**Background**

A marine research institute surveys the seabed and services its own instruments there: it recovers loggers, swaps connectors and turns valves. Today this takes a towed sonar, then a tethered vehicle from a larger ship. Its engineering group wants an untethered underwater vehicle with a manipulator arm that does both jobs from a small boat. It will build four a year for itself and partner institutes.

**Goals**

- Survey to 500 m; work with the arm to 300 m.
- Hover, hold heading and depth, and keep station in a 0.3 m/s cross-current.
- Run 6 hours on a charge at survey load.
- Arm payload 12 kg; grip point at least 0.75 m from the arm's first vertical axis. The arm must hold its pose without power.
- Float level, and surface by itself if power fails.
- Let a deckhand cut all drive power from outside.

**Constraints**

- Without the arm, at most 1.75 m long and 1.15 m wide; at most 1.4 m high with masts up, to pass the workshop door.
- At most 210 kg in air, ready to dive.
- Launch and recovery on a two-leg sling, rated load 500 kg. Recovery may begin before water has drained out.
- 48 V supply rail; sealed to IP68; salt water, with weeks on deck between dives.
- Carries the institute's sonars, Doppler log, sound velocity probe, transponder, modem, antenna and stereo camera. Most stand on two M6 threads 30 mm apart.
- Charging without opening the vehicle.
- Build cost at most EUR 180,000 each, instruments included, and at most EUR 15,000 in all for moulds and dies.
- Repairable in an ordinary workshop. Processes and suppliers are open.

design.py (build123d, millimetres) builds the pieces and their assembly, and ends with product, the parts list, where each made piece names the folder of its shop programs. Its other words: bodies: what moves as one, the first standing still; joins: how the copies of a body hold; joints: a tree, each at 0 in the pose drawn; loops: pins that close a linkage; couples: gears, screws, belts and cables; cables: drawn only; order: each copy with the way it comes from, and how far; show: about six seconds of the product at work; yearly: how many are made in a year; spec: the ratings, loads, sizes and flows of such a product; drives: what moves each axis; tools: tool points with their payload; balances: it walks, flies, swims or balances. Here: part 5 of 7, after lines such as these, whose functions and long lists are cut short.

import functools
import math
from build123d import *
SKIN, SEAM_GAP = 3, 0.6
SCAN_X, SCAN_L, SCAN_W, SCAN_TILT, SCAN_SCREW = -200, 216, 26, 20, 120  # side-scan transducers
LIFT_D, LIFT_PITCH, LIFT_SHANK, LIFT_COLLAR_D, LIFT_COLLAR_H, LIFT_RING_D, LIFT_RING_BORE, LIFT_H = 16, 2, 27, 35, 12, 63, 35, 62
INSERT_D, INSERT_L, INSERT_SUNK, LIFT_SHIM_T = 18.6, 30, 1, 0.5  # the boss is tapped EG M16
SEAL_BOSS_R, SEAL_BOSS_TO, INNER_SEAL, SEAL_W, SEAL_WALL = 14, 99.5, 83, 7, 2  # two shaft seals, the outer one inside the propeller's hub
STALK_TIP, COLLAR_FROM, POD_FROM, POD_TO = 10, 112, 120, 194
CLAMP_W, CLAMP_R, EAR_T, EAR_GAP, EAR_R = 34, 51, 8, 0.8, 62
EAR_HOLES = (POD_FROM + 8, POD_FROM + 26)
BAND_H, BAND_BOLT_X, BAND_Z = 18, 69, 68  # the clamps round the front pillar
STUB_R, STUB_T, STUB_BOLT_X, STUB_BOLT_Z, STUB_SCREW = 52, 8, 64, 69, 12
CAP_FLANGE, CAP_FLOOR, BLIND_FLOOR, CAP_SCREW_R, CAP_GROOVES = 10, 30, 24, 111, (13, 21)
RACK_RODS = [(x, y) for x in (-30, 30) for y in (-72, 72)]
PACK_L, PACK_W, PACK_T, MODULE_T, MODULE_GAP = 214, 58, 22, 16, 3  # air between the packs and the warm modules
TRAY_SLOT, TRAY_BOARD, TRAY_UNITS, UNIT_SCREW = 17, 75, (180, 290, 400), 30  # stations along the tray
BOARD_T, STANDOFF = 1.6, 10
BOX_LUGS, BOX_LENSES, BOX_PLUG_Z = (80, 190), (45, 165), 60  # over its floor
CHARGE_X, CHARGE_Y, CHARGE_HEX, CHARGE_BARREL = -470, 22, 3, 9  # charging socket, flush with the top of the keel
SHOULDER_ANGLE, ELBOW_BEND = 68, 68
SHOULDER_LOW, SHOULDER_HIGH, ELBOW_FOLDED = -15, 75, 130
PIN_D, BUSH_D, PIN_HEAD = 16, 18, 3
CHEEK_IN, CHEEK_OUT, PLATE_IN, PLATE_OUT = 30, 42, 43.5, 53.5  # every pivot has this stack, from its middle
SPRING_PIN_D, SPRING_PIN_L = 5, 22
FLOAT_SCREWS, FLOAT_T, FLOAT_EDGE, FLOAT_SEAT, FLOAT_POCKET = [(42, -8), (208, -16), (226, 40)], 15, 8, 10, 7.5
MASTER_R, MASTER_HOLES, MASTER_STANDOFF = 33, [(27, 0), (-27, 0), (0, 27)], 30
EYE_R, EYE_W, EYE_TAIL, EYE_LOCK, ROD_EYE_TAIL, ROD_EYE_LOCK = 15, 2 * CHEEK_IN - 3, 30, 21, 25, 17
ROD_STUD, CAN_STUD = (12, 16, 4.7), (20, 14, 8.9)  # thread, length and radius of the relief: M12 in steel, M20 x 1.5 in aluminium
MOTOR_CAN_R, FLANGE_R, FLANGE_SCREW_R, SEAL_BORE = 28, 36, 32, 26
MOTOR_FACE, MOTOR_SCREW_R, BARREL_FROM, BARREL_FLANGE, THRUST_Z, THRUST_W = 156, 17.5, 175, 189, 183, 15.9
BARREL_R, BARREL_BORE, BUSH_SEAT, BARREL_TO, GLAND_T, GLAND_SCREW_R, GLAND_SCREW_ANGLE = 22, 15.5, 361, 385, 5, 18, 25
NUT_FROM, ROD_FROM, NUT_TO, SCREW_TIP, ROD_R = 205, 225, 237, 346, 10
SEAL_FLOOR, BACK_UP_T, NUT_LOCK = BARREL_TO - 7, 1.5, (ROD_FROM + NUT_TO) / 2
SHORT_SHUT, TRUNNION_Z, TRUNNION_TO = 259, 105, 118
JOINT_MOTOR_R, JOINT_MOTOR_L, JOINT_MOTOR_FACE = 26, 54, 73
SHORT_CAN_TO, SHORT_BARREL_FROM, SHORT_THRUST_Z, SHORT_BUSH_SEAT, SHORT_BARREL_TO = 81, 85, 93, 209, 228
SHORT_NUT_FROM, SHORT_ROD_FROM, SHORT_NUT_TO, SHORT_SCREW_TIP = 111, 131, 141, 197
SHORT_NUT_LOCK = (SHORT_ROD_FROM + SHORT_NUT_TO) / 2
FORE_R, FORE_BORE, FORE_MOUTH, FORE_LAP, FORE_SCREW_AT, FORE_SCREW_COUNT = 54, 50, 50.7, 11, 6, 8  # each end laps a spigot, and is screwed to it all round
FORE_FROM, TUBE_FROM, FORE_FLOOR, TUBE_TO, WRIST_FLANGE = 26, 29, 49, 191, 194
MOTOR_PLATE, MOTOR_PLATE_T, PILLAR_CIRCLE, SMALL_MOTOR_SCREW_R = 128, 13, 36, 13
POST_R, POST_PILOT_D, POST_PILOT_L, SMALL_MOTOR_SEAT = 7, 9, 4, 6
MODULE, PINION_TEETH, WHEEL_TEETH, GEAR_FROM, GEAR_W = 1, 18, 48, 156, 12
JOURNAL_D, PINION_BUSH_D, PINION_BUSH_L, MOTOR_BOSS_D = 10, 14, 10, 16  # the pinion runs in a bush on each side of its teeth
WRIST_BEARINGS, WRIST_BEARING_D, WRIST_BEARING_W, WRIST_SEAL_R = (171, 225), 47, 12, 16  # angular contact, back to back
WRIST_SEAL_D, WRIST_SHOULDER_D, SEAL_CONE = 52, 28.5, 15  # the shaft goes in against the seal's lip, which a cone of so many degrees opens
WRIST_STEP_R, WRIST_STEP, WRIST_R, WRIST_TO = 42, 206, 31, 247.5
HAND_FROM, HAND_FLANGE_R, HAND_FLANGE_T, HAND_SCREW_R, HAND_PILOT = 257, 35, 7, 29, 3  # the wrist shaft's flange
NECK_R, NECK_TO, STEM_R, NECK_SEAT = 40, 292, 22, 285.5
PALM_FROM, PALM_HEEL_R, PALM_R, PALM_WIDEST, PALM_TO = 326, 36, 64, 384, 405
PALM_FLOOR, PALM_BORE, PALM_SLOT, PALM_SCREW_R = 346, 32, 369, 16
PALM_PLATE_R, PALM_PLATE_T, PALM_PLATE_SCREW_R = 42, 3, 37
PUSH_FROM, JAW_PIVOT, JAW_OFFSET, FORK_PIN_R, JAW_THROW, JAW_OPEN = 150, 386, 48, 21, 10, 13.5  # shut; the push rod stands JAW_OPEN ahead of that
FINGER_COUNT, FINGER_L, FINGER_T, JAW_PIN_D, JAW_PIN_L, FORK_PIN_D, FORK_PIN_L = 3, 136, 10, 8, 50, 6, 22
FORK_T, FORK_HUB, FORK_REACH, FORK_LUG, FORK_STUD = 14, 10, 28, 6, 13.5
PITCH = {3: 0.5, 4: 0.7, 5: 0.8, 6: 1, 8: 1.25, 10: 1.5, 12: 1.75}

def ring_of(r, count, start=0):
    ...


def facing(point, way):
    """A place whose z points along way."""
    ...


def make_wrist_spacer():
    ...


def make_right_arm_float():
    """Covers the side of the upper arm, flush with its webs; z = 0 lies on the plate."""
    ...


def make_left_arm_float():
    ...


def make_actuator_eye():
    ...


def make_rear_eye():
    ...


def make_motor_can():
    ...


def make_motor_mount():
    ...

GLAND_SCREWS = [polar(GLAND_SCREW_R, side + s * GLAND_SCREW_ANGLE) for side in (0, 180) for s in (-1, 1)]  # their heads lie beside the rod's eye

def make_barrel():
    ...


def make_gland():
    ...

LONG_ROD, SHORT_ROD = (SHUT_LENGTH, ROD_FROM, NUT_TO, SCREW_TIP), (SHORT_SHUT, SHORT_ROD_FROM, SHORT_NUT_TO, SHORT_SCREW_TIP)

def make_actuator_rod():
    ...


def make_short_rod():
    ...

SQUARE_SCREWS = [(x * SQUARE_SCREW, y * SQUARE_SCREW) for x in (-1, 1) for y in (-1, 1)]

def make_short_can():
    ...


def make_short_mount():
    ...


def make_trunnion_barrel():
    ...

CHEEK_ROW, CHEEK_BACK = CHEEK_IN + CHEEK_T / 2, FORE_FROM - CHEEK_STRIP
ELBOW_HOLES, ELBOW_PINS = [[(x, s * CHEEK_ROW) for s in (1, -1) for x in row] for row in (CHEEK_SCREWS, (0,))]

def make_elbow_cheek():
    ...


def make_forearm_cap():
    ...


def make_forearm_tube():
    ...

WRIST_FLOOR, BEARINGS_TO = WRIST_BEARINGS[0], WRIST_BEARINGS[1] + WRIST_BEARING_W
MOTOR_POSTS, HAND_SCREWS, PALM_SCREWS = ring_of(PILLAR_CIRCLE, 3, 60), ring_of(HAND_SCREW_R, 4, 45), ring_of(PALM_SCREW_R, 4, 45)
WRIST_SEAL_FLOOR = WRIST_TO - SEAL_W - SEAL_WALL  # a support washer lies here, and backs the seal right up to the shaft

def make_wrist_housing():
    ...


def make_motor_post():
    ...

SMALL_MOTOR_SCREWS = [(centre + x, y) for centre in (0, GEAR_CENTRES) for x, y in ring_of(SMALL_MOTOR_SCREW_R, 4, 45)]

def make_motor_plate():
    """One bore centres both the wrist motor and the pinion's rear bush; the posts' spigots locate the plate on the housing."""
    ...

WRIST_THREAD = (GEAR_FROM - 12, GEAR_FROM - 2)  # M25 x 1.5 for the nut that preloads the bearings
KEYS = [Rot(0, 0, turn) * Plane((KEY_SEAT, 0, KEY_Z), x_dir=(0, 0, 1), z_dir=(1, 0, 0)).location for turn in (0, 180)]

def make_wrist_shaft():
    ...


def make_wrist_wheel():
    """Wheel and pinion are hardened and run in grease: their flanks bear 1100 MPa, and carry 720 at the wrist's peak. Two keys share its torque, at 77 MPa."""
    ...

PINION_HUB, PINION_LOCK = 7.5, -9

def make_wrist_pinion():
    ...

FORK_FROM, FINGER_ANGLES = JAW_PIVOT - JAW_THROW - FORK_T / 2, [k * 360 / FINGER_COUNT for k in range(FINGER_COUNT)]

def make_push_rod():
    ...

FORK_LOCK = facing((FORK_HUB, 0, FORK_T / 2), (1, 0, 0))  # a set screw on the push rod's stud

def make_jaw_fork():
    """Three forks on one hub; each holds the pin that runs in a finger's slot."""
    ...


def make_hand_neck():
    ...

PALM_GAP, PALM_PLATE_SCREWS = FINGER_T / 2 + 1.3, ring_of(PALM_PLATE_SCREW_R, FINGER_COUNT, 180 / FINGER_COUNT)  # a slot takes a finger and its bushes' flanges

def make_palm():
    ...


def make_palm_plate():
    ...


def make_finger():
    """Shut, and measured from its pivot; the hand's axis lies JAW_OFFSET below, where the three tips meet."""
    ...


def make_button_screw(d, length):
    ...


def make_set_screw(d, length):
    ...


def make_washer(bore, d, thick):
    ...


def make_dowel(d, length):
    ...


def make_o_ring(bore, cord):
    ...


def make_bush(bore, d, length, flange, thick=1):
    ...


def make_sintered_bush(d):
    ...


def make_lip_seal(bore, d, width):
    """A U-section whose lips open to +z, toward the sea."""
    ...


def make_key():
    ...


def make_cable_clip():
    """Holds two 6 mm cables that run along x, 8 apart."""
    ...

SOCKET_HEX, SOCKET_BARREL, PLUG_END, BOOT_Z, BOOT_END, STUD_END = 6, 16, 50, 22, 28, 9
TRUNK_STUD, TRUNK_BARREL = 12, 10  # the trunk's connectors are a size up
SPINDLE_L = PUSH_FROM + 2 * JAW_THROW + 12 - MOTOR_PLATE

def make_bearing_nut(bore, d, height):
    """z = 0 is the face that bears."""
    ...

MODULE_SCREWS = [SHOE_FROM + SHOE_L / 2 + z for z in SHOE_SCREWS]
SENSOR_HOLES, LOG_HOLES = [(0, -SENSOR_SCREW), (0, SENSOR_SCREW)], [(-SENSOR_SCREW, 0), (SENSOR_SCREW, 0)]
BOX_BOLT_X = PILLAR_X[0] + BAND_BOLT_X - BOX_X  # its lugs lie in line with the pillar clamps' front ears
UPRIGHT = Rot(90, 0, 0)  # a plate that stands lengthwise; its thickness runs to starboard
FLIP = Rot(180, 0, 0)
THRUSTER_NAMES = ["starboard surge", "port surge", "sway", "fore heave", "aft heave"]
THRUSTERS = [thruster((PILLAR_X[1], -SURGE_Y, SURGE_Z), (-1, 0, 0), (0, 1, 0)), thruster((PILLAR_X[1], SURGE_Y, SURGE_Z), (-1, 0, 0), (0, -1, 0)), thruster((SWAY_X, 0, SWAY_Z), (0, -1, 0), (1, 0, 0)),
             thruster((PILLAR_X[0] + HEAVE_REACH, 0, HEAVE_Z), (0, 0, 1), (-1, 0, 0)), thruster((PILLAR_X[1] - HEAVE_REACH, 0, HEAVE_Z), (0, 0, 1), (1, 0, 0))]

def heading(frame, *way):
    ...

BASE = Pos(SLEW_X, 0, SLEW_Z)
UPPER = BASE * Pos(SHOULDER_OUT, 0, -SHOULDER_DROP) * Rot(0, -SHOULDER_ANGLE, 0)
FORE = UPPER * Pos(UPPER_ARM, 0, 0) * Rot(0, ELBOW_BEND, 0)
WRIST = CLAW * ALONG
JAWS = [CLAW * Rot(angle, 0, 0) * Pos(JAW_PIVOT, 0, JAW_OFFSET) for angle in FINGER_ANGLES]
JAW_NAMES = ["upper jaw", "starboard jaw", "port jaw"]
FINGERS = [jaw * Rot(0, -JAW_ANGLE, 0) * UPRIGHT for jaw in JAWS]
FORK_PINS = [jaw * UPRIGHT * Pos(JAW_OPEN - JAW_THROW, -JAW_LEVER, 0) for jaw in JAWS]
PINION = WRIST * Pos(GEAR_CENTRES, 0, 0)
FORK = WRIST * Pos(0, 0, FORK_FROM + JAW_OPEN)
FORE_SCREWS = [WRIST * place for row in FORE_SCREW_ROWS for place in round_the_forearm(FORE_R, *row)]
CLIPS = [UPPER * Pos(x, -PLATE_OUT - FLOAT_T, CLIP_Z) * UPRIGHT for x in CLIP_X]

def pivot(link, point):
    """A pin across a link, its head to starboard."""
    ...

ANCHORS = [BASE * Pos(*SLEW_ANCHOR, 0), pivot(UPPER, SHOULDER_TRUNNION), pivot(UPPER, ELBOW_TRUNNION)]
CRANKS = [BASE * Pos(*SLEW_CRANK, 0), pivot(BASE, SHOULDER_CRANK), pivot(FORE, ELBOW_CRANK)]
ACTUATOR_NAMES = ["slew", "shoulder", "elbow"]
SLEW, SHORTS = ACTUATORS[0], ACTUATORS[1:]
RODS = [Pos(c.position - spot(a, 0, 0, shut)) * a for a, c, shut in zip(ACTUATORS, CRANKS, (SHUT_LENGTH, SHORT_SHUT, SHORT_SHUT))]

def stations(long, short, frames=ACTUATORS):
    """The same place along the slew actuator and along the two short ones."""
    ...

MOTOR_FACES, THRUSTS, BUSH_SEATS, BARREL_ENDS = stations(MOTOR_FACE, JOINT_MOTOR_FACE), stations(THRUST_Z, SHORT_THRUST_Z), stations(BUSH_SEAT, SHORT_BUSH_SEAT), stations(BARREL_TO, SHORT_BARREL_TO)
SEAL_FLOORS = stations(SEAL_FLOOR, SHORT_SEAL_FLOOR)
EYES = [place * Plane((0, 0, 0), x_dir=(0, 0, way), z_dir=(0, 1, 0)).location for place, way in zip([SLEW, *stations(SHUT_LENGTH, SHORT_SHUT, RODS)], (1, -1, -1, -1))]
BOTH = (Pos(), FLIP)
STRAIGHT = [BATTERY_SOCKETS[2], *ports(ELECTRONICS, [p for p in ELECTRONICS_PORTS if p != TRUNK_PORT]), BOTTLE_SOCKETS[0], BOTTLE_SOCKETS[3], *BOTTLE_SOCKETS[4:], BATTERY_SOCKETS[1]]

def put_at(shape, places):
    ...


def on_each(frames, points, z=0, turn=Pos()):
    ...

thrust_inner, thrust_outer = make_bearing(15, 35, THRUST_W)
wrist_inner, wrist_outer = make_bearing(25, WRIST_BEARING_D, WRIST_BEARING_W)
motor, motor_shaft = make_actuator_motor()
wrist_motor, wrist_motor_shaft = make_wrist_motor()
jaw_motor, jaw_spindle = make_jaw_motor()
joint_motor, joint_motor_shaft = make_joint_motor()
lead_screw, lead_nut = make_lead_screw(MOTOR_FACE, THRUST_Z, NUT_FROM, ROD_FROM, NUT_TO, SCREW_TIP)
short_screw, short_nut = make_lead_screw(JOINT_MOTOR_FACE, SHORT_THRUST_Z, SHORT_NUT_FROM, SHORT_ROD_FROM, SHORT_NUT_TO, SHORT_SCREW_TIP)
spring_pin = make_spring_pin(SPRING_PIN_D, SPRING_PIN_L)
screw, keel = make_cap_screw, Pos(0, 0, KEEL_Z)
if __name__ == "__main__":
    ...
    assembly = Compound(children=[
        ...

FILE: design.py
        UPPER * Pos(0, -PLATE_OUT, 0) * UPRIGHT * make_right_arm_float(),  # Right arm float-1
        UPPER * Pos(0, PLATE_OUT, 0) * FLIP * UPRIGHT * make_left_arm_float(),  # Left arm float-1
        *put_at(make_washer(5.3, 15, 1.2), [pivot(UPPER, p) * side * Pos(0, 0, PLATE_OUT + FLOAT_SEAT) for side in BOTH for p in FLOAT_SCREWS]),  # Float washer
        *put_at(make_button_screw(5, 20), [pivot(UPPER, p) * side * Pos(0, 0, PLATE_OUT + FLOAT_SEAT + 1.2) for side in BOTH for p in FLOAT_SCREWS]),  # Float screw
        *put_at(make_cable_clip(), CLIPS),  # Cable clip
        EYES[0] * Pos(0, 0, -EYE_W / 2) * make_rear_eye(),  # Rear eye-1
        *put_at(make_actuator_eye(), on_each(EYES[1:], [(0, 0)], -EYE_W / 2)),  # Actuator eye
        *put_at(make_bush(PIN_D, BUSH_D, 12, 24), [e * side * Pos(0, 0, EYE_W / 2) for e in EYES for side in BOTH]),  # Eye bush
        *put_at(make_set_screw(5, 6), [e * facing((x, d / 2 + 6, 0), (0, 1, 0)) for e, (x, d) in zip(EYES, [(EYE_LOCK, CAN_STUD[0]), *3 * [(ROD_EYE_LOCK, ROD_STUD[0])]])]),  # Eye set screw
        SLEW * make_motor_can(),  # Motor can-1
        SLEW * make_motor_mount(),  # Motor mount-1
        *put_at(make_o_ring(48, 2), [SLEW * Pos(0, 0, z) for z in (MOTOR_FACE - 3.85, BARREL_FROM + 3.85)]),  # Actuator O-ring
        MOTOR_FACES[0] * motor,  # Actuator motor-1
        MOTOR_FACES[0] * motor_shaft,  # Actuator motor shaft-1
        SLEW * lead_screw,  # Lead screw-1
        RODS[0] * lead_nut,  # Lead nut-1
        SLEW * make_barrel(),  # Barrel-1
        *put_at(screw(4, 45), on_each([SLEW], ring_of(FLANGE_SCREW_R, 6, 30), BARREL_FLANGE)),  # Flange screw
        BUSH_SEATS[0] * FLIP * make_bush(20, 23, 16.5, 30, 1.5),  # Rod bush-1
        RODS[0] * make_actuator_rod(),  # Actuator rod-1
        *put_at(make_short_can(), SHORTS),  # Short can
        *put_at(make_short_mount(), SHORTS),  # Short mount
        *put_at(make_o_ring(49, 2), [a * Pos(0, 0, z) for a in SHORTS for z in (SHORT_CAN_TO - 3.85, SHORT_BARREL_FROM + 3.85)]),  # Mount O-ring
        *put_at(joint_motor, MOTOR_FACES[1:]),  # Joint motor
        *put_at(joint_motor_shaft, MOTOR_FACES[1:]),  # Joint motor shaft
        *put_at(short_screw, SHORTS),  # Short lead screw
        *put_at(short_nut, RODS[1:]),  # Short lead nut
        *put_at(make_trunnion_barrel(), SHORTS),  # Trunnion barrel
        *put_at(make_bush(PIN_D, BUSH_D, 12, 24), [p * side * Pos(0, 0, CHEEK_OUT) for p in ANCHORS[1:] for side in BOTH]),  # Trunnion bush
        *put_at(screw(5, 50), on_each(SHORTS, SQUARE_SCREWS, TRUNNION_TO)),  # Trunnion screw
        *put_at(make_bush(20, 23, 11.5, 30, 1.5), [seat * FLIP for seat in BUSH_SEATS[1:]]),  # Short rod bush
        *put_at(make_short_rod(), RODS[1:]),  # Short rod
        *put_at(screw(4, 18), on_each(MOTOR_FACES, ring_of(MOTOR_SCREW_R, 4, 45), 10)),  # Motor screw
        *put_at(make_set_screw(4, 5), [nut * facing((ROD_R + 5, 0, 0), (1, 0, 0)) for nut in stations(NUT_LOCK, SHORT_NUT_LOCK, RODS)]),  # Nut set screw
        *put_at(thrust_inner, THRUSTS),  # Thrust bearing inner
        *put_at(thrust_outer, THRUSTS),  # Thrust bearing outer
        *put_at(make_bearing_nut(15, 24, 8.6), THRUSTS),  # Bearing nut
        *put_at(make_washer(20, 28, BACK_UP_T), SEAL_FLOORS),  # Back-up ring
        *put_at(make_lip_seal(20, 28, 5), on_each(SEAL_FLOORS, [(0, 0)], BACK_UP_T)),  # Rod seal
        *put_at(make_gland(), BARREL_ENDS),  # Gland
        *put_at(screw(3, 12), on_each(BARREL_ENDS, GLAND_SCREWS, GLAND_T)),  # Gland screw
        *put_at(make_elbow_cheek(), [FORE * Pos(0, y, 0) * UPRIGHT for y in (-CHEEK_IN, CHEEK_OUT)]),  # Elbow cheek
        *put_at(screw(6, 30), on_each([WRIST], ELBOW_HOLES, CHEEK_BACK, FLIP)),  # Elbow screw
        *put_at(spring_pin, on_each([WRIST], ELBOW_PINS, FORE_FROM - SPRING_PIN_L / 2)),  # Elbow spring pin

        WRIST * make_forearm_cap(),  # Forearm cap-1
        WRIST * make_forearm_tube(),  # Forearm tube-1
        *put_at(make_o_ring(96, 2), [WRIST * Pos(0, 0, z) for z in (TUBE_FROM + FORE_LAP + 4.35, WRIST_FLOOR + 4.65)]),  # Forearm O-ring
        *put_at(make_button_screw(4, 10), FORE_SCREWS),  # Forearm screw
        WRIST * make_wrist_housing(),  # Wrist housing-1
        *put_at(wrist_inner, [WRIST * Pos(0, 0, z) for z in WRIST_BEARINGS]),  # Wrist bearing inner
        *put_at(wrist_outer, [WRIST * Pos(0, 0, z) for z in WRIST_BEARINGS]),  # Wrist bearing outer
        WRIST * Pos(0, 0, WRIST_SEAL_FLOOR) * make_washer(2 * WRIST_SEAL_R + 0.3, WRIST_SEAL_D - 0.1, SEAL_WALL),  # Wrist seal support-1
        WRIST * Pos(0, 0, WRIST_TO - SEAL_W) * make_lip_seal(2 * WRIST_SEAL_R, WRIST_SEAL_D, SEAL_W),  # Wrist seal-1
        WRIST * make_wrist_shaft(),  # Wrist shaft-1
        WRIST * Pos(0, 0, GEAR_FROM + GEAR_W) * make_wrist_spacer(),  # Wrist spacer-1
        *put_at(make_key(), [WRIST * key for key in KEYS]),  # Wrist key
        WRIST * Pos(0, 0, GEAR_FROM) * make_wrist_wheel(),  # Wrist wheel-1
        WRIST * Pos(0, 0, GEAR_FROM) * make_bearing_nut(25, 38, 10.5),  # Wrist nut-1
        *put_at(make_motor_post(), on_each([WRIST], MOTOR_POSTS, MOTOR_PLATE + MOTOR_PLATE_T)),  # Motor post
        WRIST * Pos(0, 0, MOTOR_PLATE) * make_motor_plate(),  # Motor plate-1
        *put_at(screw(5, 60), on_each([WRIST], MOTOR_POSTS, MOTOR_PLATE, FLIP)),  # Plate screw
        PINION * Pos(0, 0, MOTOR_PLATE + MOTOR_PLATE_T - PINION_BUSH_L) * make_sintered_bush(MOTOR_BOSS_D),  # Rear pinion bush-1
        PINION * Pos(0, 0, WRIST_FLOOR) * make_sintered_bush(PINION_BUSH_D),  # Front pinion bush-1
        PINION * Pos(0, 0, MOTOR_PLATE) * wrist_motor,  # Wrist motor-1
        PINION * Pos(0, 0, MOTOR_PLATE) * Rot(0, 0, 180 / PINION_TEETH) * wrist_motor_shaft,  # Wrist motor shaft-1
        PINION * Pos(0, 0, GEAR_FROM) * Rot(0, 0, 180 / PINION_TEETH) * make_wrist_pinion(),  # Wrist pinion-1
        PINION * Rot(0, 0, 180 / PINION_TEETH) * facing((PINION_HUB, 0, GEAR_FROM + PINION_LOCK), (1, 0, 0)) * make_set_screw(3, 5),  # Pinion set screw-1
        WRIST * Pos(0, 0, MOTOR_PLATE) * jaw_motor,  # Jaw motor-1
        WRIST * Pos(0, 0, MOTOR_PLATE) * jaw_spindle,  # Jaw spindle-1
        *put_at(screw(3, 12), on_each([WRIST], SMALL_MOTOR_SCREWS, MOTOR_PLATE + SMALL_MOTOR_SEAT)),  # Small motor screw
        WRIST * Pos(0, 0, JAW_OPEN) * make_push_rod(),  # Push rod-1
        WRIST * Pos(0, 0, HAND_FROM - 6) * make_lip_seal(16, 24, 5),  # Push rod seal-1
        WRIST * make_hand_neck(),  # Hand neck-1
        *put_at(screw(5, 35), on_each([WRIST], HAND_SCREWS, NECK_SEAT)),  # Neck screw
        WRIST * make_palm(),  # Palm-1
        *put_at(screw(5, 30), on_each([WRIST], PALM_SCREWS, PALM_FLOOR)),  # Palm screw
        WRIST * Pos(0, 0, PALM_TO) * make_palm_plate(),  # Palm plate-1
        *put_at(make_button_screw(4, 10), on_each([WRIST], PALM_PLATE_SCREWS, PALM_TO + PALM_PLATE_T)),  # Palm plate screw
        FORK * make_jaw_fork(),  # Jaw fork-1
        FORK * FORK_LOCK * make_set_screw(4, 5),  # Stud set screw-1
        *put_at(make_dowel(FORK_PIN_D, FORK_PIN_L), on_each(FORK_PINS, [(0, 0)], -FORK_PIN_L / 2)),  # Fork pin
        *put_at(make_finger(), on_each(FINGERS, [(0, 0)], -FINGER_T / 2)),  # Finger
        *put_at(make_bush(JAW_PIN_D, JAW_PIN_D + 2, 5.5, 15), [f * side * Pos(0, 0, FINGER_T / 2) for f in FINGERS for side in BOTH]),  # Finger bush
        *put_at(make_dowel(JAW_PIN_D, JAW_PIN_L), on_each(FINGERS, [(0, 0)], -JAW_PIN_L / 2)),  # Finger pin
    ])


# The product


def c(name, *numbers):
    """Copies by number."""
    return [f"{name}-{n}" for n in numbers or (1,)]


def batch(name, k, size):
    """The k-th lot of size copies."""
    return c(name, *range(k * size + 1, (k + 1) * size + 1))


def one(k, *names):
    return [f"{name}-{k + 1}" for name in names]


def thread(d, start, end, male=False, pitch=None):
    return {"male": male, "d": d, "pitch": pitch or PITCH[d], "from": list(start), "to": list(end)}


def axial(d, z0, z1, male=False, pitch=None):
    return thread(d, (0, 0, z0), (0, 0, z1), male, pitch)


def tapped_at(d, points, z0, z1):
    return [thread(d, (x, y, z0), (x, y, z1)) for x, y in points]


def made(material, finish, *names):
    return {name: {"folder": name.lower().replace(" ", "_"), "material": material, "finish": finish} for name in names}


def standard(size, *names):
    return {name: {"bought": size, "material": "stainless steel 316", "finish": "stainless steel"} for name in names}


def bought(what, material, finish, grams, **more):
    return {"bought": what, "material": material, "finish": finish, "grams": grams, **more}


def o_ring(size):
    return {"bought": f"ORING {size}", "material": "rubber NBR", "finish": "black rubber"}


ALUMINIUM, STAINLESS, ACETAL = "aluminium 6061-T6", "stainless steel 316", "acetal (POM)"
BLACK = "#17191c anodised aluminium"
THRUSTER_MOTOR = "frameless torque motor 60 x 25, bore 33, 48 V 300 W, 1.6 N m water-cooled, 1250 rpm, Hall sensors"
ACTUATOR_MOTOR = "brushless planetary gear motor 42 mm, 24 V 60 W, 3000 rpm, 36:1, 5.8 N m, Hall encoder, CAN controller"
JOINT_MOTOR = "flat brushless planetary gear motor 52 x 54 mm, 24 V 60 W, 1440 rpm, 36:1, 8 N m, Hall encoder, CAN controller"
WRIST_MOTOR = "flat brushless planetary gear motor 32 x 66 mm, 24 V 15 W, 246:1, 4.5 N m, Hall encoder, CAN controller"
JAW_MOTOR = "flat brushless gear motor 32 x 72 mm with M10x1 spindle and thrust bearing, 24 V 15 W, 66:1, 1200 N, CAN controller"
LEAD_SCREW = "lead screw Tr12x3 with bronze nut, ends machined"
SHORT_LEAD_SCREW = "lead screw Tr12x3, 117 long, with bronze nut, ends machined"
THRUST_BEARING = "double-row angular contact ball bearing 3202, 15 x 35 x 15.9"
WRIST_BEARING = "angular contact ball bearing 7005, 25 x 47 x 12, for pairing, C0 8 kN"
TRUNK_PLUG = "underwater power and Ethernet cable plug, moulded, with snap-on locking sleeve, 70 A"
SENSOR_THREADS = tapped_at(6, SENSOR_HOLES, 0, 14)
UNIT_THREADS = tapped_at(4, [(-UNIT_SCREW, -UNIT_SCREW), (UNIT_SCREW, UNIT_SCREW)], 0, 9)
MODULE_THREADS = [thread(4, (MODULE_T / 2, 0, z), (MODULE_T / 2 - 8, 0, z)) for z in MODULE_SCREWS]
PORT_THREAD = axial(10, 0, -STUD_END, True, 1)
PLUG_THREAD = axial(12, SOCKET_HEX, SOCKET_BARREL, pitch=1)
LARGE_WASHER = bought("large washer ISO 7093 M6, stainless A4", STAINLESS, "stainless steel", 2.8)
SPRING_PIN = bought("slotted spring pin ISO 8752 5 x 22, stainless", "stainless spring steel 301", "stainless steel", 2)
WET_BUSH = "PET with solid lubricant"  # takes up 0.5 % of water at most, which closes a bore by less than 0.01 of its 0.08 mm of play
PIVOT_BUSH = bought("flanged plain bush 16 x 18 x 12, flange 24, plastic, for use under water, 50 MPa", WET_BUSH, "dark grey plastic", 1.3)


def standoff(d, length, grams):
    return bought(f"hexagon standoff M{d} x {length}, male-female, brass", "brass", "nickel", grams, threads=[axial(d, 0, -2 * d, True), axial(d, length, length - 2.5 * d)])


pieces = {
    **made("ABS", "#1d2228 plastic", "Starboard outer skin", "Starboard inner skin", "Port inner skin", "Port outer skin", "Keel starboard skin", "Keel port skin", "Seam tab"),
    **made(ALUMINIUM, "aluminium", "Starboard backbone", "Port backbone", "Keel backbone", "Crossbar", "Pillar", "Pillar foot", "Pillar head", "Crossbar end", "Heave lug", "Lifting boss", "Arm hanger", "Rack spacer", "Spinner",
           "Pod clamp", "Pillar clamp", "Sway arm", "Heave arm", "Heave gusset", "Surge plate", "Surge stub", "Tow link", "Motor plate", "Motor post", "Wrist spacer", "Heat shoe", "Camera bracket"),
    **made(ALUMINIUM, BLACK, "Housing tube", "Battery cap", "Electronics cap", "Blind cap", "Motor housing", "Thruster nose", "Stalk", "Pod", "Base plate", "Base post", "Base rib", "Base web", "Arm bottle", "Bottle cap", "Yoke block",
           "Right yoke cheek", "Left yoke cheek", "Upper arm plate", "Arm web", "Actuator eye", "Rear eye", "Motor can", "Motor mount", "Barrel", "Elbow cheek", "Forearm cap", "Forearm tube", "Wrist housing",
           "Short can", "Short mount", "Trunnion barrel"),
    **made(ALUMINIUM, "white paint", "Hand neck", "Palm", "Palm plate", "Finger"),
    **made("aluminium 5052-H32", "aluminium", "Sensor shelf", "Mast shelf", "Rack tray"),
    **made(STAINLESS, "black paint", "Housing strap"),  # its coat keeps it from the tube's aluminium
    **made(STAINLESS, "stainless steel", "Propeller shaft", "Long pin", "Short pin", "Pivot pin", "Actuator rod", "Short rod", "Wrist shaft", "Jaw fork"),
    **made("alloy steel 42CrMo4", "steel", "Wrist pinion", "Wrist wheel"),
    **made("phosphor bronze", "bronze", "Push rod"),
    **made(ACETAL, "black plastic", "Skin spacer", "Long sleeve", "Gland"),
    **made(ACETAL, "white plastic", "Bulkhead", "Saddle", "Log wedge", "Rack disc"),
    **made("foam", "#e8dfcf plastic", "Foam slice", "Foam collar", "Nose float", "Sonar float", "Bay float"),
    **made("foam", "#17191c plastic", "Right arm float", "Left arm float"),
    **made("PA12", "#101214 plastic", "Duct"),
    **made("PA12", "#4a1c1c plastic", "Propeller"),
    **made("FR4", "green", "Power board", "Fuse board", "Master board"),
    **made(ALUMINIUM, "aluminium", "Arm rail", "Computer shoe", "Converter shoe"),
    **made("foam", "#e8dfcf plastic", "Short collar", "Short slice"),
    **standard("ISO4762 M3x6", "Board screw"), **standard("ISO4762 M3x12", "Gland screw", "Small motor screw"), **standard("ISO4762 M3x18", "Drive screw"),
    **standard("ISO4762 M4x10", "Unit screw", "Small anode screw"), **standard("ISO4762 M4x12", "Pivot screw"), **standard("ISO4762 M4x16", "Pod screw", "Shoe screw"), **standard("ISO4762 M4x18", "Cap screw", "Bottle screw", "Motor screw"),
    **standard("ISO4762 M4x20", "Hub screw"), **standard("ISO4762 M4x45", "Flange screw"), **standard("ISO4762 M5x12", "Anode screw", "Trim screw"), **standard("ISO4762 M5x30", "Palm screw"),
    **standard("ISO4762 M4x50", "Stalk screw"), **standard("ISO4762 M5x35", "Neck screw"), **standard("ISO4762 M5x50", "Trunnion screw"), **standard("ISO4762 M5x60", "Plate screw"), **standard("ISO4762 M6x35", "Camera bolt"),
    **standard("ISO4762 M6x10", "Stub screw"), **standard("ISO4762 M6x12", "Sensor screw", "Tray screw"), **standard("ISO4762 M6x16", "Strap screw", "Wedge screw"), **standard("ISO4762 M6x18", "Tongue screw"),
    **standard("ISO4762 M6x20", "Hanger screw", "Camera screw", "Yoke screw", "Log screw"), **standard("ISO4762 M6x25", "Ear bolt", "Tray bolt"), **standard("ISO4762 M6x30", "Profiler screw", "Elbow screw"),
    **standard("ISO4017 M6x35", "Sway bolt"), **standard("ISO4762 M6x55", "Bay float bolt"), **standard("ISO4762 M8x60", "Nose float bolt"), **standard("ISO4762 M8x110", "Slice bolt"), **standard("ISO7089 M6", "Ear washer"),
    **standard("ISO4017 M6x40", "Heave bolt"), **standard("ISO4762 M6x70", "Surge bolt"), **standard("ISO4762 M8x16", "Backbone screw"), **standard("ISO4762 M8x25", "Base screw"), **standard("ISO4762 M8x40", "Shelf bolt"),
    **standard("ISO4762 M8x30", "Foot bolt"), **standard("ISO7089 M8", "Foot washer"), **standard("ISO7380 M8x40", "Rail bolt"),
    **standard("ISO7380 M4x14", "Transducer screw"), **standard("ISO7380 M4x10", "Forearm screw", "Palm plate screw"), **standard("ISO7380 M4x12", "Web screw"), **standard("ISO7380 M5x20", "Seam screw", "Float screw"),
    **standard("ISO4026 M3x5", "Pinion set screw"), **standard("ISO4026 M4x5", "Nut set screw", "Stud set screw"),
    **standard("ISO4026 M5x6", "Eye set screw"), **standard("ISO4026 M6x12", "Bottle set screw"), **standard("ISO7040 M6", "Rack nut", "Bracket nut", "Sonar float nut"), **standard("ISO7040 M8", "Tie nut", "Foot nut"),
    **standard("ISO4032 M3", "Standoff nut"), **standard("ROD M6x164", "Sonar float rod"), **standard("ROD M6x516", "Rack rod"), **standard("ROD M8x732", "Long tie rod"), **standard("ROD M8x397", "Short tie rod"),
    **standard("ISO2338 3x24", "Drive pin"), **standard("ISO2338 6x22", "Fork pin"), **standard("ISO2338 8x50", "Finger pin"),
    "Propeller nut": bought("self-locking cap nut DIN 986 M8, stainless A4", STAINLESS, "stainless steel", 10, threads=[axial(8, 0, 9.6)]),
    "Elbow spring pin": SPRING_PIN, "Yoke spring pin": SPRING_PIN, "Base spring pin": SPRING_PIN,
    "Web spring pin": bought("slotted spring pin ISO 8752 3 x 16, stainless", "stainless spring steel 301", "stainless steel", 0.5),
    "Fender screw": bought("thread-forming screw for plastics 5 x 10, button head, stainless A4", STAINLESS, "stainless steel", 2.2, threads=[axial(5, 0, -10, True, -2.2)]),
    "Hub sleeve": bought("flanged compression limiter 4.5 x 6 x 5, stainless", STAINLESS, "stainless steel", 0.8),
    "Float spacer": bought("round spacer 8.4 x 24 x 4, nylon", "PA6", "black plastic", 1.8),
    "Trim weight": bought("lead trim weight 80 x 28 x 24, plastic-coated", "lead", "dark grey paint", 570),
    "Heat pad": bought("soft thermal gap pad 55 x 48 x 3, 5 W/m K, self-adhesive, with a sliding face", "silicone", "#8a9099 plastic", 24),
    "Tray pad": bought("soft thermal gap pad 76 x 38 x 3, 5 W/m K, self-adhesive, with a sliding face", "silicone", "#8a9099 plastic", 26),
    "Cable clip": bought("bonded clip for two 6 mm cables, nylon", "PA6", "black plastic", 2.5),
    "Riser grommet": bought("split oval rubber grommet for a 70 x 26 slot", "rubber EPDM", "black rubber", 4),
    "Port grommet": bought("split oval rubber grommet for a 72 x 22 slot", "rubber EPDM", "black rubber", 4),
    "Back-up ring": bought("back-up ring 20 x 28 x 1.5", ACETAL, "white plastic", 0.6),
    "Seam washer": bought("large washer 5.3 x 20 x 1.5, stainless A4", STAINLESS, "stainless steel", 3.4),
    "Transducer spacer": bought("round spacer 4.3 x 8 x 4, nylon", "PA6", "black plastic", 0.17),
    "Float washer": bought("large washer ISO 7093 M5, stainless A4", STAINLESS, "stainless steel", 1.5),
    "Tie washer": bought("large washer ISO 7093 M8, stainless A4", STAINLESS, "stainless steel", 6.2),
    "Rack washer": LARGE_WASHER, "Profiler washer": LARGE_WASHER, "Bay float washer": LARGE_WASHER, "Sonar float washer": LARGE_WASHER,
    "Pin circlip": bought("shaft circlip DIN 471 16 x 1, stainless", "stainless spring steel 301", "stainless steel", 0.8, flexible=True),
    "Wrist key": bought("parallel key DIN6885 A 4 x 4 x 10, steel C45", "steel C45", "steel", 1.1),
    "Lifting eye": bought("eye bolt DIN580 M16, 700 kg, 500 kg on a two-leg sling at up to 45 deg, forged stainless A4", STAINLESS, "stainless steel", 280, threads=[axial(LIFT_D, 0, -LIFT_SHANK, True, LIFT_PITCH)]),
    "Thread insert": bought("wire thread insert DIN 8140 A M16 x 32, stainless A4", STAINLESS, "stainless steel", 15, threads=[axial(INSERT_D, 0, INSERT_L, True, LIFT_PITCH), axial(LIFT_D, 0, INSERT_L, pitch=LIFT_PITCH)]),
    "Lifting shim": bought("shim washer 17 x 35, stainless A4, picked from 0.1 to 1 thick", STAINLESS, "stainless steel", 2.9),
    "Grommet": bought("split rubber grommet for a 22 mm hole, 22 x 8, 3 mm panel", "rubber EPDM", "black rubber", 3.5),
    "Hull strap": bought("webbing lashing strap 25 mm with cam buckle", "fabric", "#08090b fabric", 60),
    "Anode": bought("zinc disc anode 36 mm", "zinc", "zinc", 60), "Small anode": bought("zinc disc anode 20 mm", "zinc", "zinc", 13),
    "Standoff": standoff(3, STANDOFF, 2), "Master standoff": standoff(3, MASTER_STANDOFF, 6),
    "Housing O-ring": o_ring("208x3.5"), "Nose O-ring": o_ring("56x2"), "Pod O-ring": o_ring("66x2"), "Bottle O-ring": o_ring("68x2"), "Actuator O-ring": o_ring("48x2"), "Forearm O-ring": o_ring("96x2"),
    "Stalk O-ring": o_ring("15x2"), "Mount O-ring": o_ring("49x2"),
    "Propeller seal": bought("rotary shaft seal 10 x 22 x 7, FKM case with spring-loaded PTFE lip, 60 bar", "rubber FKM", "black rubber", 4),
    "Inner seal": bought("rotary shaft seal 10 x 19 x 7, FKM case with spring-loaded PTFE lip, 60 bar", "rubber FKM", "black rubber", 3),
    "Seal support": bought("support washer 10.3 x 22 x 2, stainless A4", STAINLESS, "stainless steel", 4.7),
    "Wrist seal": bought("rotary shaft seal 32 x 52 x 7, FKM case with spring-loaded PTFE lip, 60 bar", "rubber FKM", "black rubber", 15),
    "Wrist seal support": bought("support washer 32.3 x 52 x 2, stainless A4", STAINLESS, "stainless steel", 21),
    "Rod seal": bought("hydraulic rod seal 20 x 28 x 5, polyurethane u-cup, 400 bar", "polyurethane 93 shore a", "blue", 1.5),
    "Push rod seal": bought("hydraulic rod seal 16 x 24 x 5, polyurethane u-cup, 400 bar", "polyurethane 93 shore a", "blue", 1.2),
    "Pivot bush": PIVOT_BUSH, "Eye bush": PIVOT_BUSH, "Trunnion bush": PIVOT_BUSH,
    "Short rod bush": bought("flanged plain bush 20 x 23 x 11.5, flange 30, plastic", "filled pa6 with solid lubricant", "dark grey plastic", 2.3),
    "Rod bush": bought("flanged plain bush 20 x 23 x 16.5, flange 30, plastic", "filled pa6 with solid lubricant", "dark grey plastic", 3),
    "Finger bush": bought("flanged plain bush 8 x 10 x 5.5, flange 15, plastic, for use under water, 50 MPa", WET_BUSH, "dark grey plastic", 0.4),
    "Propeller bearing inner": {"bought": "BEARING 6001"}, "Propeller bearing outer": {"bought": "BEARING 6001"},
    "Bearing shim": bought("shim ring for a 28 mm bearing seat, 22 x 28, stainless, picked from 0.1 to 0.3 thick", STAINLESS, "stainless steel", 0.4),
    "Wrist bearing inner": bought(WRIST_BEARING, "bearing steel 100Cr6", "steel", 24), "Wrist bearing outer": bought(WRIST_BEARING, "bearing steel 100Cr6", "steel", 56),
    "Rear pinion bush": bought("sintered bronze bush ISO 2795 10 x 16 x 10, oiled", "bronze", "bronze", 8), "Front pinion bush": bought("sintered bronze bush ISO 2795 10 x 14 x 10, oiled", "bronze", "bronze", 5),
    "Wrist nut": bought("self-locking slotted bearing nut GUK M25x1.5", "steel C45", "steel", 42, threads=[axial(25, 0, -10.5, pitch=1.5)]),
    "Thrust bearing inner": bought(THRUST_BEARING, "bearing steel 100Cr6", "steel", 22), "Thrust bearing outer": bought(THRUST_BEARING, "bearing steel 100Cr6", "steel", 48),
    "Bearing nut": bought("self-locking slotted bearing nut GUK M15x1", "steel C45", "steel", 14, threads=[axial(15, 0, -8.6, pitch=1)]),
    "Thruster stator": bought(THRUSTER_MOTOR, "laminated silicon steel", "steel", 220), "Thruster winding": bought(THRUSTER_MOTOR, "copper, potted", "copper", 55),
    "Thruster rotor": bought(THRUSTER_MOTOR, "steel ring with neodymium magnets", "nickel", 98),
    "Thruster drive": bought("brushless servo drive module 48 V 15 A, RS485", "FR4", "green", 60),
    "Actuator motor": bought(ACTUATOR_MOTOR, "steel", "steel", 735, threads=tapped_at(4, ring_of(MOTOR_SCREW_R, 4, 45), 0, -9)), "Actuator motor shaft": bought(ACTUATOR_MOTOR, "steel C45", "steel", 14),
    "Joint motor": bought(JOINT_MOTOR, "steel", "steel", 480, threads=tapped_at(4, ring_of(MOTOR_SCREW_R, 4, 45), 0, -9)), "Joint motor shaft": bought(JOINT_MOTOR, "steel C45", "steel", 14),
    "Wrist motor": bought(WRIST_MOTOR, "steel", "steel", 280, threads=tapped_at(3, ring_of(SMALL_MOTOR_SCREW_R, 4, 45), 0, -7)), "Wrist motor shaft": bought(WRIST_MOTOR, "steel C45", "steel", 7),
    "Jaw motor": bought(JAW_MOTOR, "steel", "steel", 310, threads=tapped_at(3, ring_of(SMALL_MOTOR_SCREW_R, 4, 45), 0, -7)),
    "Jaw spindle": bought(JAW_MOTOR, "stainless steel 303", "steel", 42, threads=[axial(10, 8, SPINDLE_L, True, 1)]),
    "Lead screw": bought(LEAD_SCREW, "stainless steel 303", "steel", 170, threads=[axial(15, MOTOR_FACE + 7, THRUST_Z, True, 1)]),
    "Lead nut": bought(LEAD_SCREW, "bronze", "bronze", 150, threads=[axial(20, ROD_FROM, NUT_TO, pitch=1.5), thread(4, (BARREL_BORE, 0, NUT_LOCK), (ROD_R, 0, NUT_LOCK))]),
    "Short lead screw": bought(SHORT_LEAD_SCREW, "stainless steel 303", "steel", 112, threads=[axial(15, JOINT_MOTOR_FACE + 7, SHORT_THRUST_Z, True, 1)]),
    "Short lead nut": bought(SHORT_LEAD_SCREW, "bronze", "bronze", 142, threads=[axial(20, SHORT_ROD_FROM, SHORT_NUT_TO, pitch=1.5), thread(4, (BARREL_BORE, 0, SHORT_NUT_LOCK), (ROD_R, 0, SHORT_NUT_LOCK))]),
    "Socket": bought("underwater bulkhead socket, keyed, M10x1 stud with O-ring, 300 V 20 A", STAINLESS, "stainless steel", 22, threads=[PORT_THREAD, axial(12, SOCKET_HEX, SOCKET_BARREL, True, 1)]),
    "Trunk socket": bought("underwater power and Ethernet bulkhead socket, keyed, M16x1.5 stud with O-ring, 300 V 70 A", STAINLESS, "stainless steel", 55,
                           threads=[axial(16, 0, -TRUNK_STUD, True, 1.5), axial(2 * TRUNK_BARREL, SOCKET_HEX, SOCKET_BARREL, True, 1.5)]),
    "Trunk plug": bought(TRUNK_PLUG, "polyurethane", "black plastic", 40), "Trunk sleeve": bought(TRUNK_PLUG, ACETAL, "black plastic", 5, threads=[axial(2 * TRUNK_BARREL, SOCKET_HEX, SOCKET_BARREL, pitch=1.5)]),
    "Motor socket": bought("round motor socket, keyed, 3 x 15 A and 5 signal contacts, 12 mm", "PA66", "black plastic", 3),
    "Motor plug": bought("round motor plug, keyed, 3 x 15 A and 5 signal contacts, 12 mm", "PA66", "black plastic", 3),
    "Relief valve": bought("pressure relief valve M10x1 with O-ring, opens outward at 0.7 bar", STAINLESS, "stainless steel", 25, threads=[PORT_THREAD]),
    "Plug": bought("underwater cable plug, moulded, with locking sleeve", "polyurethane", "black plastic", 25, threads=[PLUG_THREAD]),
    "Angle plug": bought("underwater cable plug, right-angled, with locking sleeve", "polyurethane", "black plastic", 25, threads=[PLUG_THREAD]),
    "Test plug": bought("screw plug M10x1 with O-ring", STAINLESS, "stainless steel", 16, threads=[PORT_THREAD]),
    "Main switch": bought("underwater switch with two separate reed contacts and a steel pole for its key, 100 V 0.5 A, with a 4 mm four-core lead", "steel, potted in polyurethane", "#101214 plastic", 160, threads=SENSOR_THREADS),
    "Magnet key": bought("pull-off key with potted neodymium magnet, holds with 20 N", "neodymium magnet, potted in polyurethane", "black plastic", 30),
    "Charging socket": bought("underwater charging socket, keyed, M10x1 stud with moulded lead, 300 V 20 A", STAINLESS, "stainless steel", 13, threads=[PORT_THREAD, axial(12, CHARGE_HEX, CHARGE_BARREL, True, 1)]),
    "Charging cap": bought("pressure-proof screw cap for the charging socket", "polyurethane", "black plastic", 3, threads=[axial(12, CHARGE_HEX, CHARGE_BARREL + 0.5, pitch=1)]),
    "Leak probe": bought("leak probe with two electrodes in a sponge tip", "ABS", "blue", 0.5),
    "Battery pack": bought("lithium-ion smart battery 14.4 V 95 Wh with protection circuit and thermistor", "ABS", "#30343a plastic", 660),
    "Battery controller": bought("smart battery controller for 12 packs of 14.4 V, with 150 W charger, fused 125 A MOSFET output switch, enable and leak inputs and Ethernet", "aluminium", "blue", 330, threads=MODULE_THREADS),
    "Converter": bought("DC converter 14.4 V to 48 V 1500 W, with remote on that is off when open, soft start, current sharing and ORing output", "aluminium", "aluminium", 620, threads=MODULE_THREADS),
    "Arm converter": bought("DC converter 48 V to 24 V 500 W, cooled through its base plate", "aluminium", "aluminium", 290, threads=tapped_at(4, [(-UNIT_SCREW, 0), (UNIT_SCREW, 0)], 0, 9)),
    "Computer": bought("PC/104 computer stack with Ethernet switch, serial card, leak input and video grabber, 18 to 60 V 25 W, conduction-cooled through its base plate", "FR4", "green", 750, threads=UNIT_THREADS),
    "Attitude unit": bought("attitude and heading unit with fibre gyro, 18 to 60 V 5 W", "aluminium", "#c8862a paint", 900, threads=UNIT_THREADS),
    "Scanning sonar": bought("scanning imaging sonar, 18 to 60 V 12 W", "aluminium", "#101214 plastic", 2900, threads=SENSOR_THREADS),
    "Sound velocity probe": bought("sound velocity and pressure sensor, 18 to 60 V 1 W", "titanium", "#101214 plastic", 600, threads=SENSOR_THREADS),
    "Transponder": bought("acoustic positioning transponder, 18 to 60 V 20 W", "aluminium", "#101214 plastic", 1000, threads=SENSOR_THREADS),
    "Acoustic modem": bought("acoustic modem with its transducer on a mast, 18 to 60 V 10 W", "aluminium", "#101214 plastic", 900, threads=SENSOR_THREADS),
    "Antenna": bought("potted GPS and Wi-Fi antenna mast, 18 to 60 V 4 W", "polyurethane", "#101214 plastic", 1000, threads=SENSOR_THREADS),
    "Doppler log": bought("Doppler velocity log 600 kHz, 18 to 60 V 5 W", "aluminium", "#23262b plastic", 2400, threads=tapped_at(6, LOG_HOLES, 0, 14)),
    "Profiling sonar": bought("profiling sonar, 18 to 60 V 15 W", "aluminium", "#1b2c4a plastic", 2000, threads=SENSOR_THREADS),
    "Side-scan transducer": bought("side-scan sonar transducer with electronics, 18 to 60 V 3 W", "polyurethane", "#101214 plastic", 400, threads=tapped_at(4, [(-SCAN_SCREW, 0), (SCAN_SCREW, 0)], -SKIN, -SKIN - 13)),
    "Camera": bought("underwater stereo camera in a box housing, composite video, 24 V 3 W", "aluminium", "#b9c0c2 paint", 2300, threads=[thread(6, (BOX_BOLT_X, EAR_T, z), (BOX_BOLT_X, -EAR_T, z)) for z in BOX_LUGS]),
}
for name, threads in {
    "Motor can": [axial(CAN_STUD[0], EYE_TAIL - CAN_STUD[1], EYE_TAIL - 3, True, 1.5)], "Wrist shaft": [axial(25, *WRIST_THREAD, True, 1.5)],
    "Rear eye": [thread(CAN_STUD[0], (EYE_TAIL, 0, EYE_W / 2), (EYE_TAIL - CAN_STUD[1] - 2.5, 0, EYE_W / 2), pitch=1.5), thread(5, (EYE_LOCK, EYE_R, EYE_W / 2), (EYE_LOCK, CAN_STUD[0] / 2, EYE_W / 2))],
    "Actuator eye": [thread(ROD_STUD[0], (ROD_EYE_TAIL, 0, EYE_W / 2), (BUSH_D / 2, 0, EYE_W / 2)), thread(5, (ROD_EYE_LOCK, 12, EYE_W / 2), (ROD_EYE_LOCK, ROD_STUD[0] / 2, EYE_W / 2))],
    **{name: [axial(ROD_STUD[0], shut - ROD_EYE_TAIL + 3, shut - ROD_EYE_TAIL + ROD_STUD[1], True), axial(20, start, end, True, 1.5)] for name, (shut, start, end, _) in (("Actuator rod", LONG_ROD), ("Short rod", SHORT_ROD))},
    "Push rod": [axial(10, FORK_FROM + 2, FORK_FROM + FORK_STUD, True, 1), axial(10, PUSH_FROM, PUSH_FROM + 2 * JAW_THROW + 14, pitch=1)], "Jaw fork": [axial(10, 0, FORK_T, pitch=1)],
    "Battery cap": tapped_at(6, RACK_RODS, CAP_FLOOR, CAP_FLOOR - 12), "Surge plate": tapped_at(6, [(STUB_BOLT_X, -STUB_BOLT_Z), (STUB_BOLT_X, STUB_BOLT_Z)], 0, STUB_T),
    "Pod clamp": [thread(6, (EAR_T, EAR_R, z - POD_FROM), (EAR_GAP, EAR_R, z - POD_FROM)) for z in EAR_HOLES], "Pillar clamp": [thread(6, (BAND_BOLT_X, EAR_T, BAND_H / 2), (BAND_BOLT_X, EAR_GAP, BAND_H / 2))],
}.items():
    pieces[name]["threads"] = threads

bodies = {
    "frame": c("Keel backbone"),
    **{f"{name} propeller": [*one(k, "Propeller", "Spinner", "Propeller nut", "Drive pin", "Propeller shaft", "Thruster rotor"), *batch("Propeller bearing inner", k, 2)] for k, name in enumerate(THRUSTER_NAMES)},
    "yoke": [*c("Yoke block", 1, 2), *c("Right yoke cheek"), *c("Left yoke cheek"), *batch("Yoke screw", 0, 4), *batch("Yoke spring pin", 0, 8), *batch("Pivot bush", 0, 4), *c("Short pin", 1, 2), *c("Pin circlip", 3, 4),
             *c("Small anode", 8, 9), *c("Small anode screw", 8, 9)],
    "upper arm": [*c("Upper arm plate", 1, 2), *c("Arm web", 1, 2), *batch("Web screw", 0, 16), *batch("Web spring pin", 0, 8), *batch("Pivot pin", 0, 8), *batch("Pivot screw", 0, 24), *c("Right arm float"), *c("Left arm float"),
                  *batch("Float washer", 0, 6), *batch("Float screw", 0, 6), *c("Cable clip", 1, 2), *c("Small anode", 10, 11), *c("Small anode screw", 10, 11)],
    "forearm": [*one(0, "Forearm tube", "Forearm cap", "Wrist housing", "Wrist seal support", "Wrist seal", "Motor plate", "Rear pinion bush", "Front pinion bush", "Wrist motor", "Jaw motor"),
                *one(6, "Small anode", "Small anode screw"), *c("Elbow cheek", 1, 2), *batch("Elbow screw", 0, 4), *c("Elbow spring pin", 1, 2), *c("Forearm O-ring", 1, 2), *batch("Forearm screw", 0, len(FORE_SCREWS)),
                *c("Wrist bearing outer", 1, 2), *c("Motor post", 1, 2, 3), *c("Plate screw", 1, 2, 3), *batch("Small motor screw", 0, 8), *c("Pivot bush", 5, 6), *c("Short pin", 3), *c("Pin circlip", 5),
                *c("Socket", len(STRAIGHT) + 9), *c("Angle plug", 9)],
    "wrist pinion": one(0, "Wrist pinion", "Wrist motor shaft", "Pinion set screw"),
    "hand": [*one(0, "Palm", "Palm plate", "Hand neck", "Wrist shaft", "Wrist spacer", "Wrist wheel", "Wrist nut", "Push rod seal"), *c("Wrist key", 1, 2), *c("Wrist bearing inner", 1, 2), *batch("Neck screw", 0, 4),
             *batch("Palm screw", 0, 4), *batch("Palm plate screw", 0, FINGER_COUNT), *batch("Finger pin", 0, FINGER_COUNT)],
    "jaw spindle": c("Jaw spindle"),
    "push rod": [*one(0, "Push rod", "Jaw fork", "Stud set screw"), *batch("Fork pin", 0, FINGER_COUNT)],
    **{name: [*one(k, "Finger"), *batch("Finger bush", k, 2)] for k, name in enumerate(JAW_NAMES)},
}

# The copies of each actuator that differ between the slew's and the two short ones
KITS = [dict(zip(("can", "mount", "motor", "shaft", "screw", "nut", "barrel", "bush", "rod"), names), rings=rings, bolts=bolts, bushes=bushes) for names, rings, bolts, bushes in (
    (one(0, "Motor can", "Motor mount", "Actuator motor", "Actuator motor shaft", "Lead screw", "Lead nut", "Barrel", "Rod bush", "Actuator rod"), c("Actuator O-ring", 1, 2), batch("Flange screw", 0, 6), c("Eye bush", 1, 2)),
    *[(one(k, "Short can", "Short mount", "Joint motor", "Joint motor shaft", "Short lead screw", "Short lead nut", "Trunnion barrel", "Short rod bush", "Short rod"),
       batch("Mount O-ring", k, 2), batch("Trunnion screw", k, 4), batch("Trunnion bush", k, 2)) for k in range(2)])]
for k, (name, kit) in enumerate(zip(ACTUATOR_NAMES, KITS)):
    bodies[f"{name} barrel"] = [*[kit[part] for part in ("barrel", "can", "mount", "motor", "bush")], *kit["rings"], *kit["bolts"], *kit["bushes"], *one(k, "Thrust bearing outer", "Back-up ring", "Rod seal", "Gland"),
                                *batch("Motor screw", k, 4), *batch("Gland screw", k, 4), *c("Socket", len(STRAIGHT) + 6 + k), *one(5 + k, "Angle plug")]
    bodies[f"{name} rod"] = [kit["rod"], kit["nut"], *one(k, "Nut set screw", "Actuator eye"), *one(k + 1, "Eye set screw"), *batch("Eye bush", k + 1, 2)]
    bodies[f"{name} screw"] = [kit["screw"], kit["shaft"], *one(k, "Thrust bearing inner", "Bearing nut")]
    bodies[f"{name} barrel"] += one((5, 11, 12)[k], "Small anode", "Small anode screw")
bodies["slew barrel"] += one(0, "Rear eye", "Eye set screw")

# Every screw without a locking nut is set with thread-locking compound
joins = [
    # TIG fillet welds
    *[[a, b, "weld"] for k in range(2) for a, b in (one(k, "Pillar head", "Crossbar"), one(k, "Pillar", "Pillar head"), one(k, "Pillar foot", "Pillar"), one(k, "Heave lug", "Crossbar"), one(k, "Lifting boss", "Crossbar"), one(k, "Surge stub", "Surge plate"))],
    *[[end, f"Crossbar-{k + 1}", "weld"] for k in range(2) for end in batch("Crossbar end", k, 2)],
    # The hull straps are drawn tight by cam buckles
    *[[strap, skin, "tie"] for k, skins in enumerate((("Starboard outer skin", "Starboard inner skin"), ("Port inner skin", "Port outer skin"), ("Keel starboard skin", "Keel port skin")))
      for strap in batch("Hull strap", k, 2) for skin in one(0, *skins)],

    *[[grommet, bar, "snap"] for grommet, bar in zip(batch("Grommet", 0, 6), c("Crossbar", 1, 1, 2, 2, 2, 1))],
    *[[*one(k, "Riser grommet", "Pillar foot"), "snap"] for k in range(2)],
    *[[liner, end, "snap"] for liner, end in zip(batch("Port grommet", 0, 4), c("Crossbar end", 1, 4, 2, 3))],
    # Tabs are solvent-welded to the skins, floats and clips bonded with epoxy
    *[[tab, skin, "glue"] for tab, skin in zip(batch("Seam tab", 0, 6), one(0, "Starboard outer skin", "Starboard inner skin", *2 * ("Keel starboard skin", "Keel port skin")))],
    *[[*c("Bay float", n, n + 1), "glue"] for n in (1, 2, 3)], [*c("Foam collar", 6, 5), "glue"],
    *[[collar, tube, "glue"] for collar, tube in zip([*c("Foam collar", 5), *batch("Short collar", 0, 3)], c("Housing tube", 2, 1, 1, 2))],
    *[[clip, "Right arm float-1", "glue"] for clip in c("Cable clip", 1, 2)],
    *[[*one(k, "Heat pad", "Heat shoe"), "glue"] for k in range(4)],
    *[[pad, shoe, "glue"] for pad, shoe in zip(batch("Tray pad", 0, 3), [*c("Computer shoe", 1, 2), *c("Converter shoe")])],
    *[[probe, cap, "glue"] for probe, cap in zip(batch("Leak probe", 0, 3), one(0, "Battery cap", "Electronics cap", "Bottle cap"))],
    ["Magnet key-1", "Main switch-1", "magnet"],
    *[[strap, f"Housing tube-{k + 1}", "clamp"] for k in range(2) for strap in batch("Housing strap", k, 2)],
    *[[clamp, "Pillar-1", "clamp"] for clamp in batch("Pillar clamp", 0, 4)],
    *[[plate, "Pillar-2", "clamp"] for plate in c("Surge plate", 1, 2)],
    *[[clamp, f"Pod-{k + 3}", "clamp"] for k in range(3) for clamp in batch("Pod clamp", k, 2)],
    # Stator, rotor and motor connector are bonded with retaining compound
    *[[*one(k, *pair), "glue"] for k in range(5) for pair in (("Thruster stator", "Motor housing"), ("Thruster rotor", "Propeller shaft"), ("Motor socket", "Thruster nose"), ("Motor plug", "Stalk"))],
    *[[*one(k, *pair), "press"] for k in range(5) for pair in (("Inner seal", "Motor housing"), ("Propeller seal", "Motor housing"), ("Drive pin", "Propeller shaft"))],
    *[[bearing, f"Propeller shaft-{k + 1}", "press"] for k in range(5) for bearing in batch("Propeller bearing inner", k, 2)],
    *[[bush, seat, "press"] for kit, seat in zip(KITS, [*c("Rear eye"), *c("Trunnion barrel", 1, 2)]) for bush in kit["bushes"]],
    *[[bush, f"Actuator eye-{k + 1}", "press"] for k in range(3) for bush in batch("Eye bush", k + 1, 2)],
    *[[bush, f"Finger-{k + 1}", "press"] for k in range(3) for bush in batch("Finger bush", k, 2)],
    *[[bush, seat, "press"] for bush, seat in zip(batch("Pivot bush", 0, 6), [*c("Yoke block", 1, 2), *c("Right yoke cheek"), *c("Left yoke cheek"), *c("Elbow cheek", 1, 2)])],
    *[[kit["bush"], kit["barrel"], "press"] for kit in KITS],
    # The hand's dowels are m6 in H7 holes, and set with retaining compound
    *[[pin, seat, "press"] for name, seat in (("Finger pin", "Palm-1"), ("Fork pin", "Jaw fork-1")) for pin in batch(name, 0, FINGER_COUNT)],
    *[[f"Propeller bearing outer-{2 * k + 2}", f"Motor housing-{k + 1}", "press"] for k in range(5)],
    *[[f"Wrist bearing {ring}-{n}", seat, "press"] for ring, seat in (("inner", "Wrist shaft-1"), ("outer", "Wrist housing-1")) for n in (1, 2)],
    *[[f"Elbow spring pin-{k + 1}", seat, "press"] for k in range(2) for seat in (f"Elbow cheek-{k + 1}", "Forearm cap-1")],
    *[[pin, seat, "press"] for k, plates in enumerate(((2, 1), (1, 2))) for pin, plate in zip(batch("Web spring pin", k, 4), 2 * c("Upper arm plate", *plates)) for seat in (f"Arm web-{k + 1}", plate)],
    *[[pin, seat, "press"] for k, cheek in enumerate(one(0, "Right yoke cheek", "Left yoke cheek")) for pin, block in zip(batch("Yoke spring pin", k, 4), c("Yoke block", 2, 1, 2, 1)) for seat in (cheek, block)],
    *[[pin, seat, "press"] for k in range(2) for pin, wall in zip(batch("Base spring pin", k, 4), [*c("Base rib", 1, 2), *c("Base web", 1, 1)]) for seat in (f"Base plate-{k + 1}", wall)],
    *[[*one(0, *pair), "press"] for pair in (("Wrist seal", "Wrist housing"), ("Rear pinion bush", "Motor plate"), ("Front pinion bush", "Wrist housing"))],
]


def joint(name, kind, on, moves, frame, way=(0, 0, 1), **more):
    return {"name": name, "type": kind, "on": on, "moves": moves, "at": frame.position, "axis": heading(frame, *way), **more}


CARRIERS, CRANK_LINKS = ["frame", "upper arm", "upper arm"], ["yoke", "yoke", "forearm"]  # what each actuator hangs on, and what its rod pushes
joints = [
    *[joint(name, "hinge", "frame", f"{name} propeller", t) for name, t in zip(THRUSTER_NAMES, THRUSTERS)],
    joint("slew", "hinge", "frame", "yoke", BASE, range=[-60, 60]),
    joint("shoulder", "hinge", "yoke", "upper arm", UPPER, (0, -1, 0), range=[SHOULDER_LOW - SHOULDER_ANGLE, SHOULDER_HIGH - SHOULDER_ANGLE]),
    joint("elbow", "hinge", "upper arm", "forearm", FORE, (0, -1, 0), range=[ELBOW_BEND - ELBOW_FOLDED, ELBOW_BEND]),
    joint("wrist", "hinge", "forearm", "hand", WRIST),
    joint("wrist motor", "hinge", "forearm", "wrist pinion", PINION),
    joint("jaw", "slide", "hand", "push rod", FORK, range=[-JAW_OPEN, 2 * JAW_THROW - JAW_OPEN]),
    # The spindle's angle is counted from the hand, which carries its nut; the motor's case is on the forearm
    joint("jaw motor", "hinge", "hand", "jaw spindle", WRIST * Pos(0, 0, MOTOR_PLATE)),
    *[joint(name, "hinge", "hand", name, jaw, (0, -1, 0)) for name, jaw in zip(JAW_NAMES, JAWS)],
    *[j for name, link, anchor, seat, bearing in zip(ACTUATOR_NAMES, CARRIERS, ANCHORS, BUSH_SEATS, THRUSTS) for j in (
        joint(f"{name} actuator", "hinge", link, f"{name} barrel", anchor),
        joint(f"{name} stroke", "slide", f"{name} barrel", f"{name} rod", seat),
        joint(f"{name} motor", "hinge", f"{name} barrel", f"{name} screw", bearing))],
]

loops = [
    *[{"between": [f"{name} rod", link], "at": crank.position, "axis": heading(crank, 0, 0, 1)} for name, link, crank in zip(ACTUATOR_NAMES, CRANK_LINKS, CRANKS)],
    *[{"between": [name, "push rod"], "type": "slot", "at": pin.position, "axis": heading(jaw, 0, 1, 0), "along": (pin.position - jaw.position).normalized()} for name, jaw, pin in zip(JAW_NAMES, JAWS, FORK_PINS)],
]
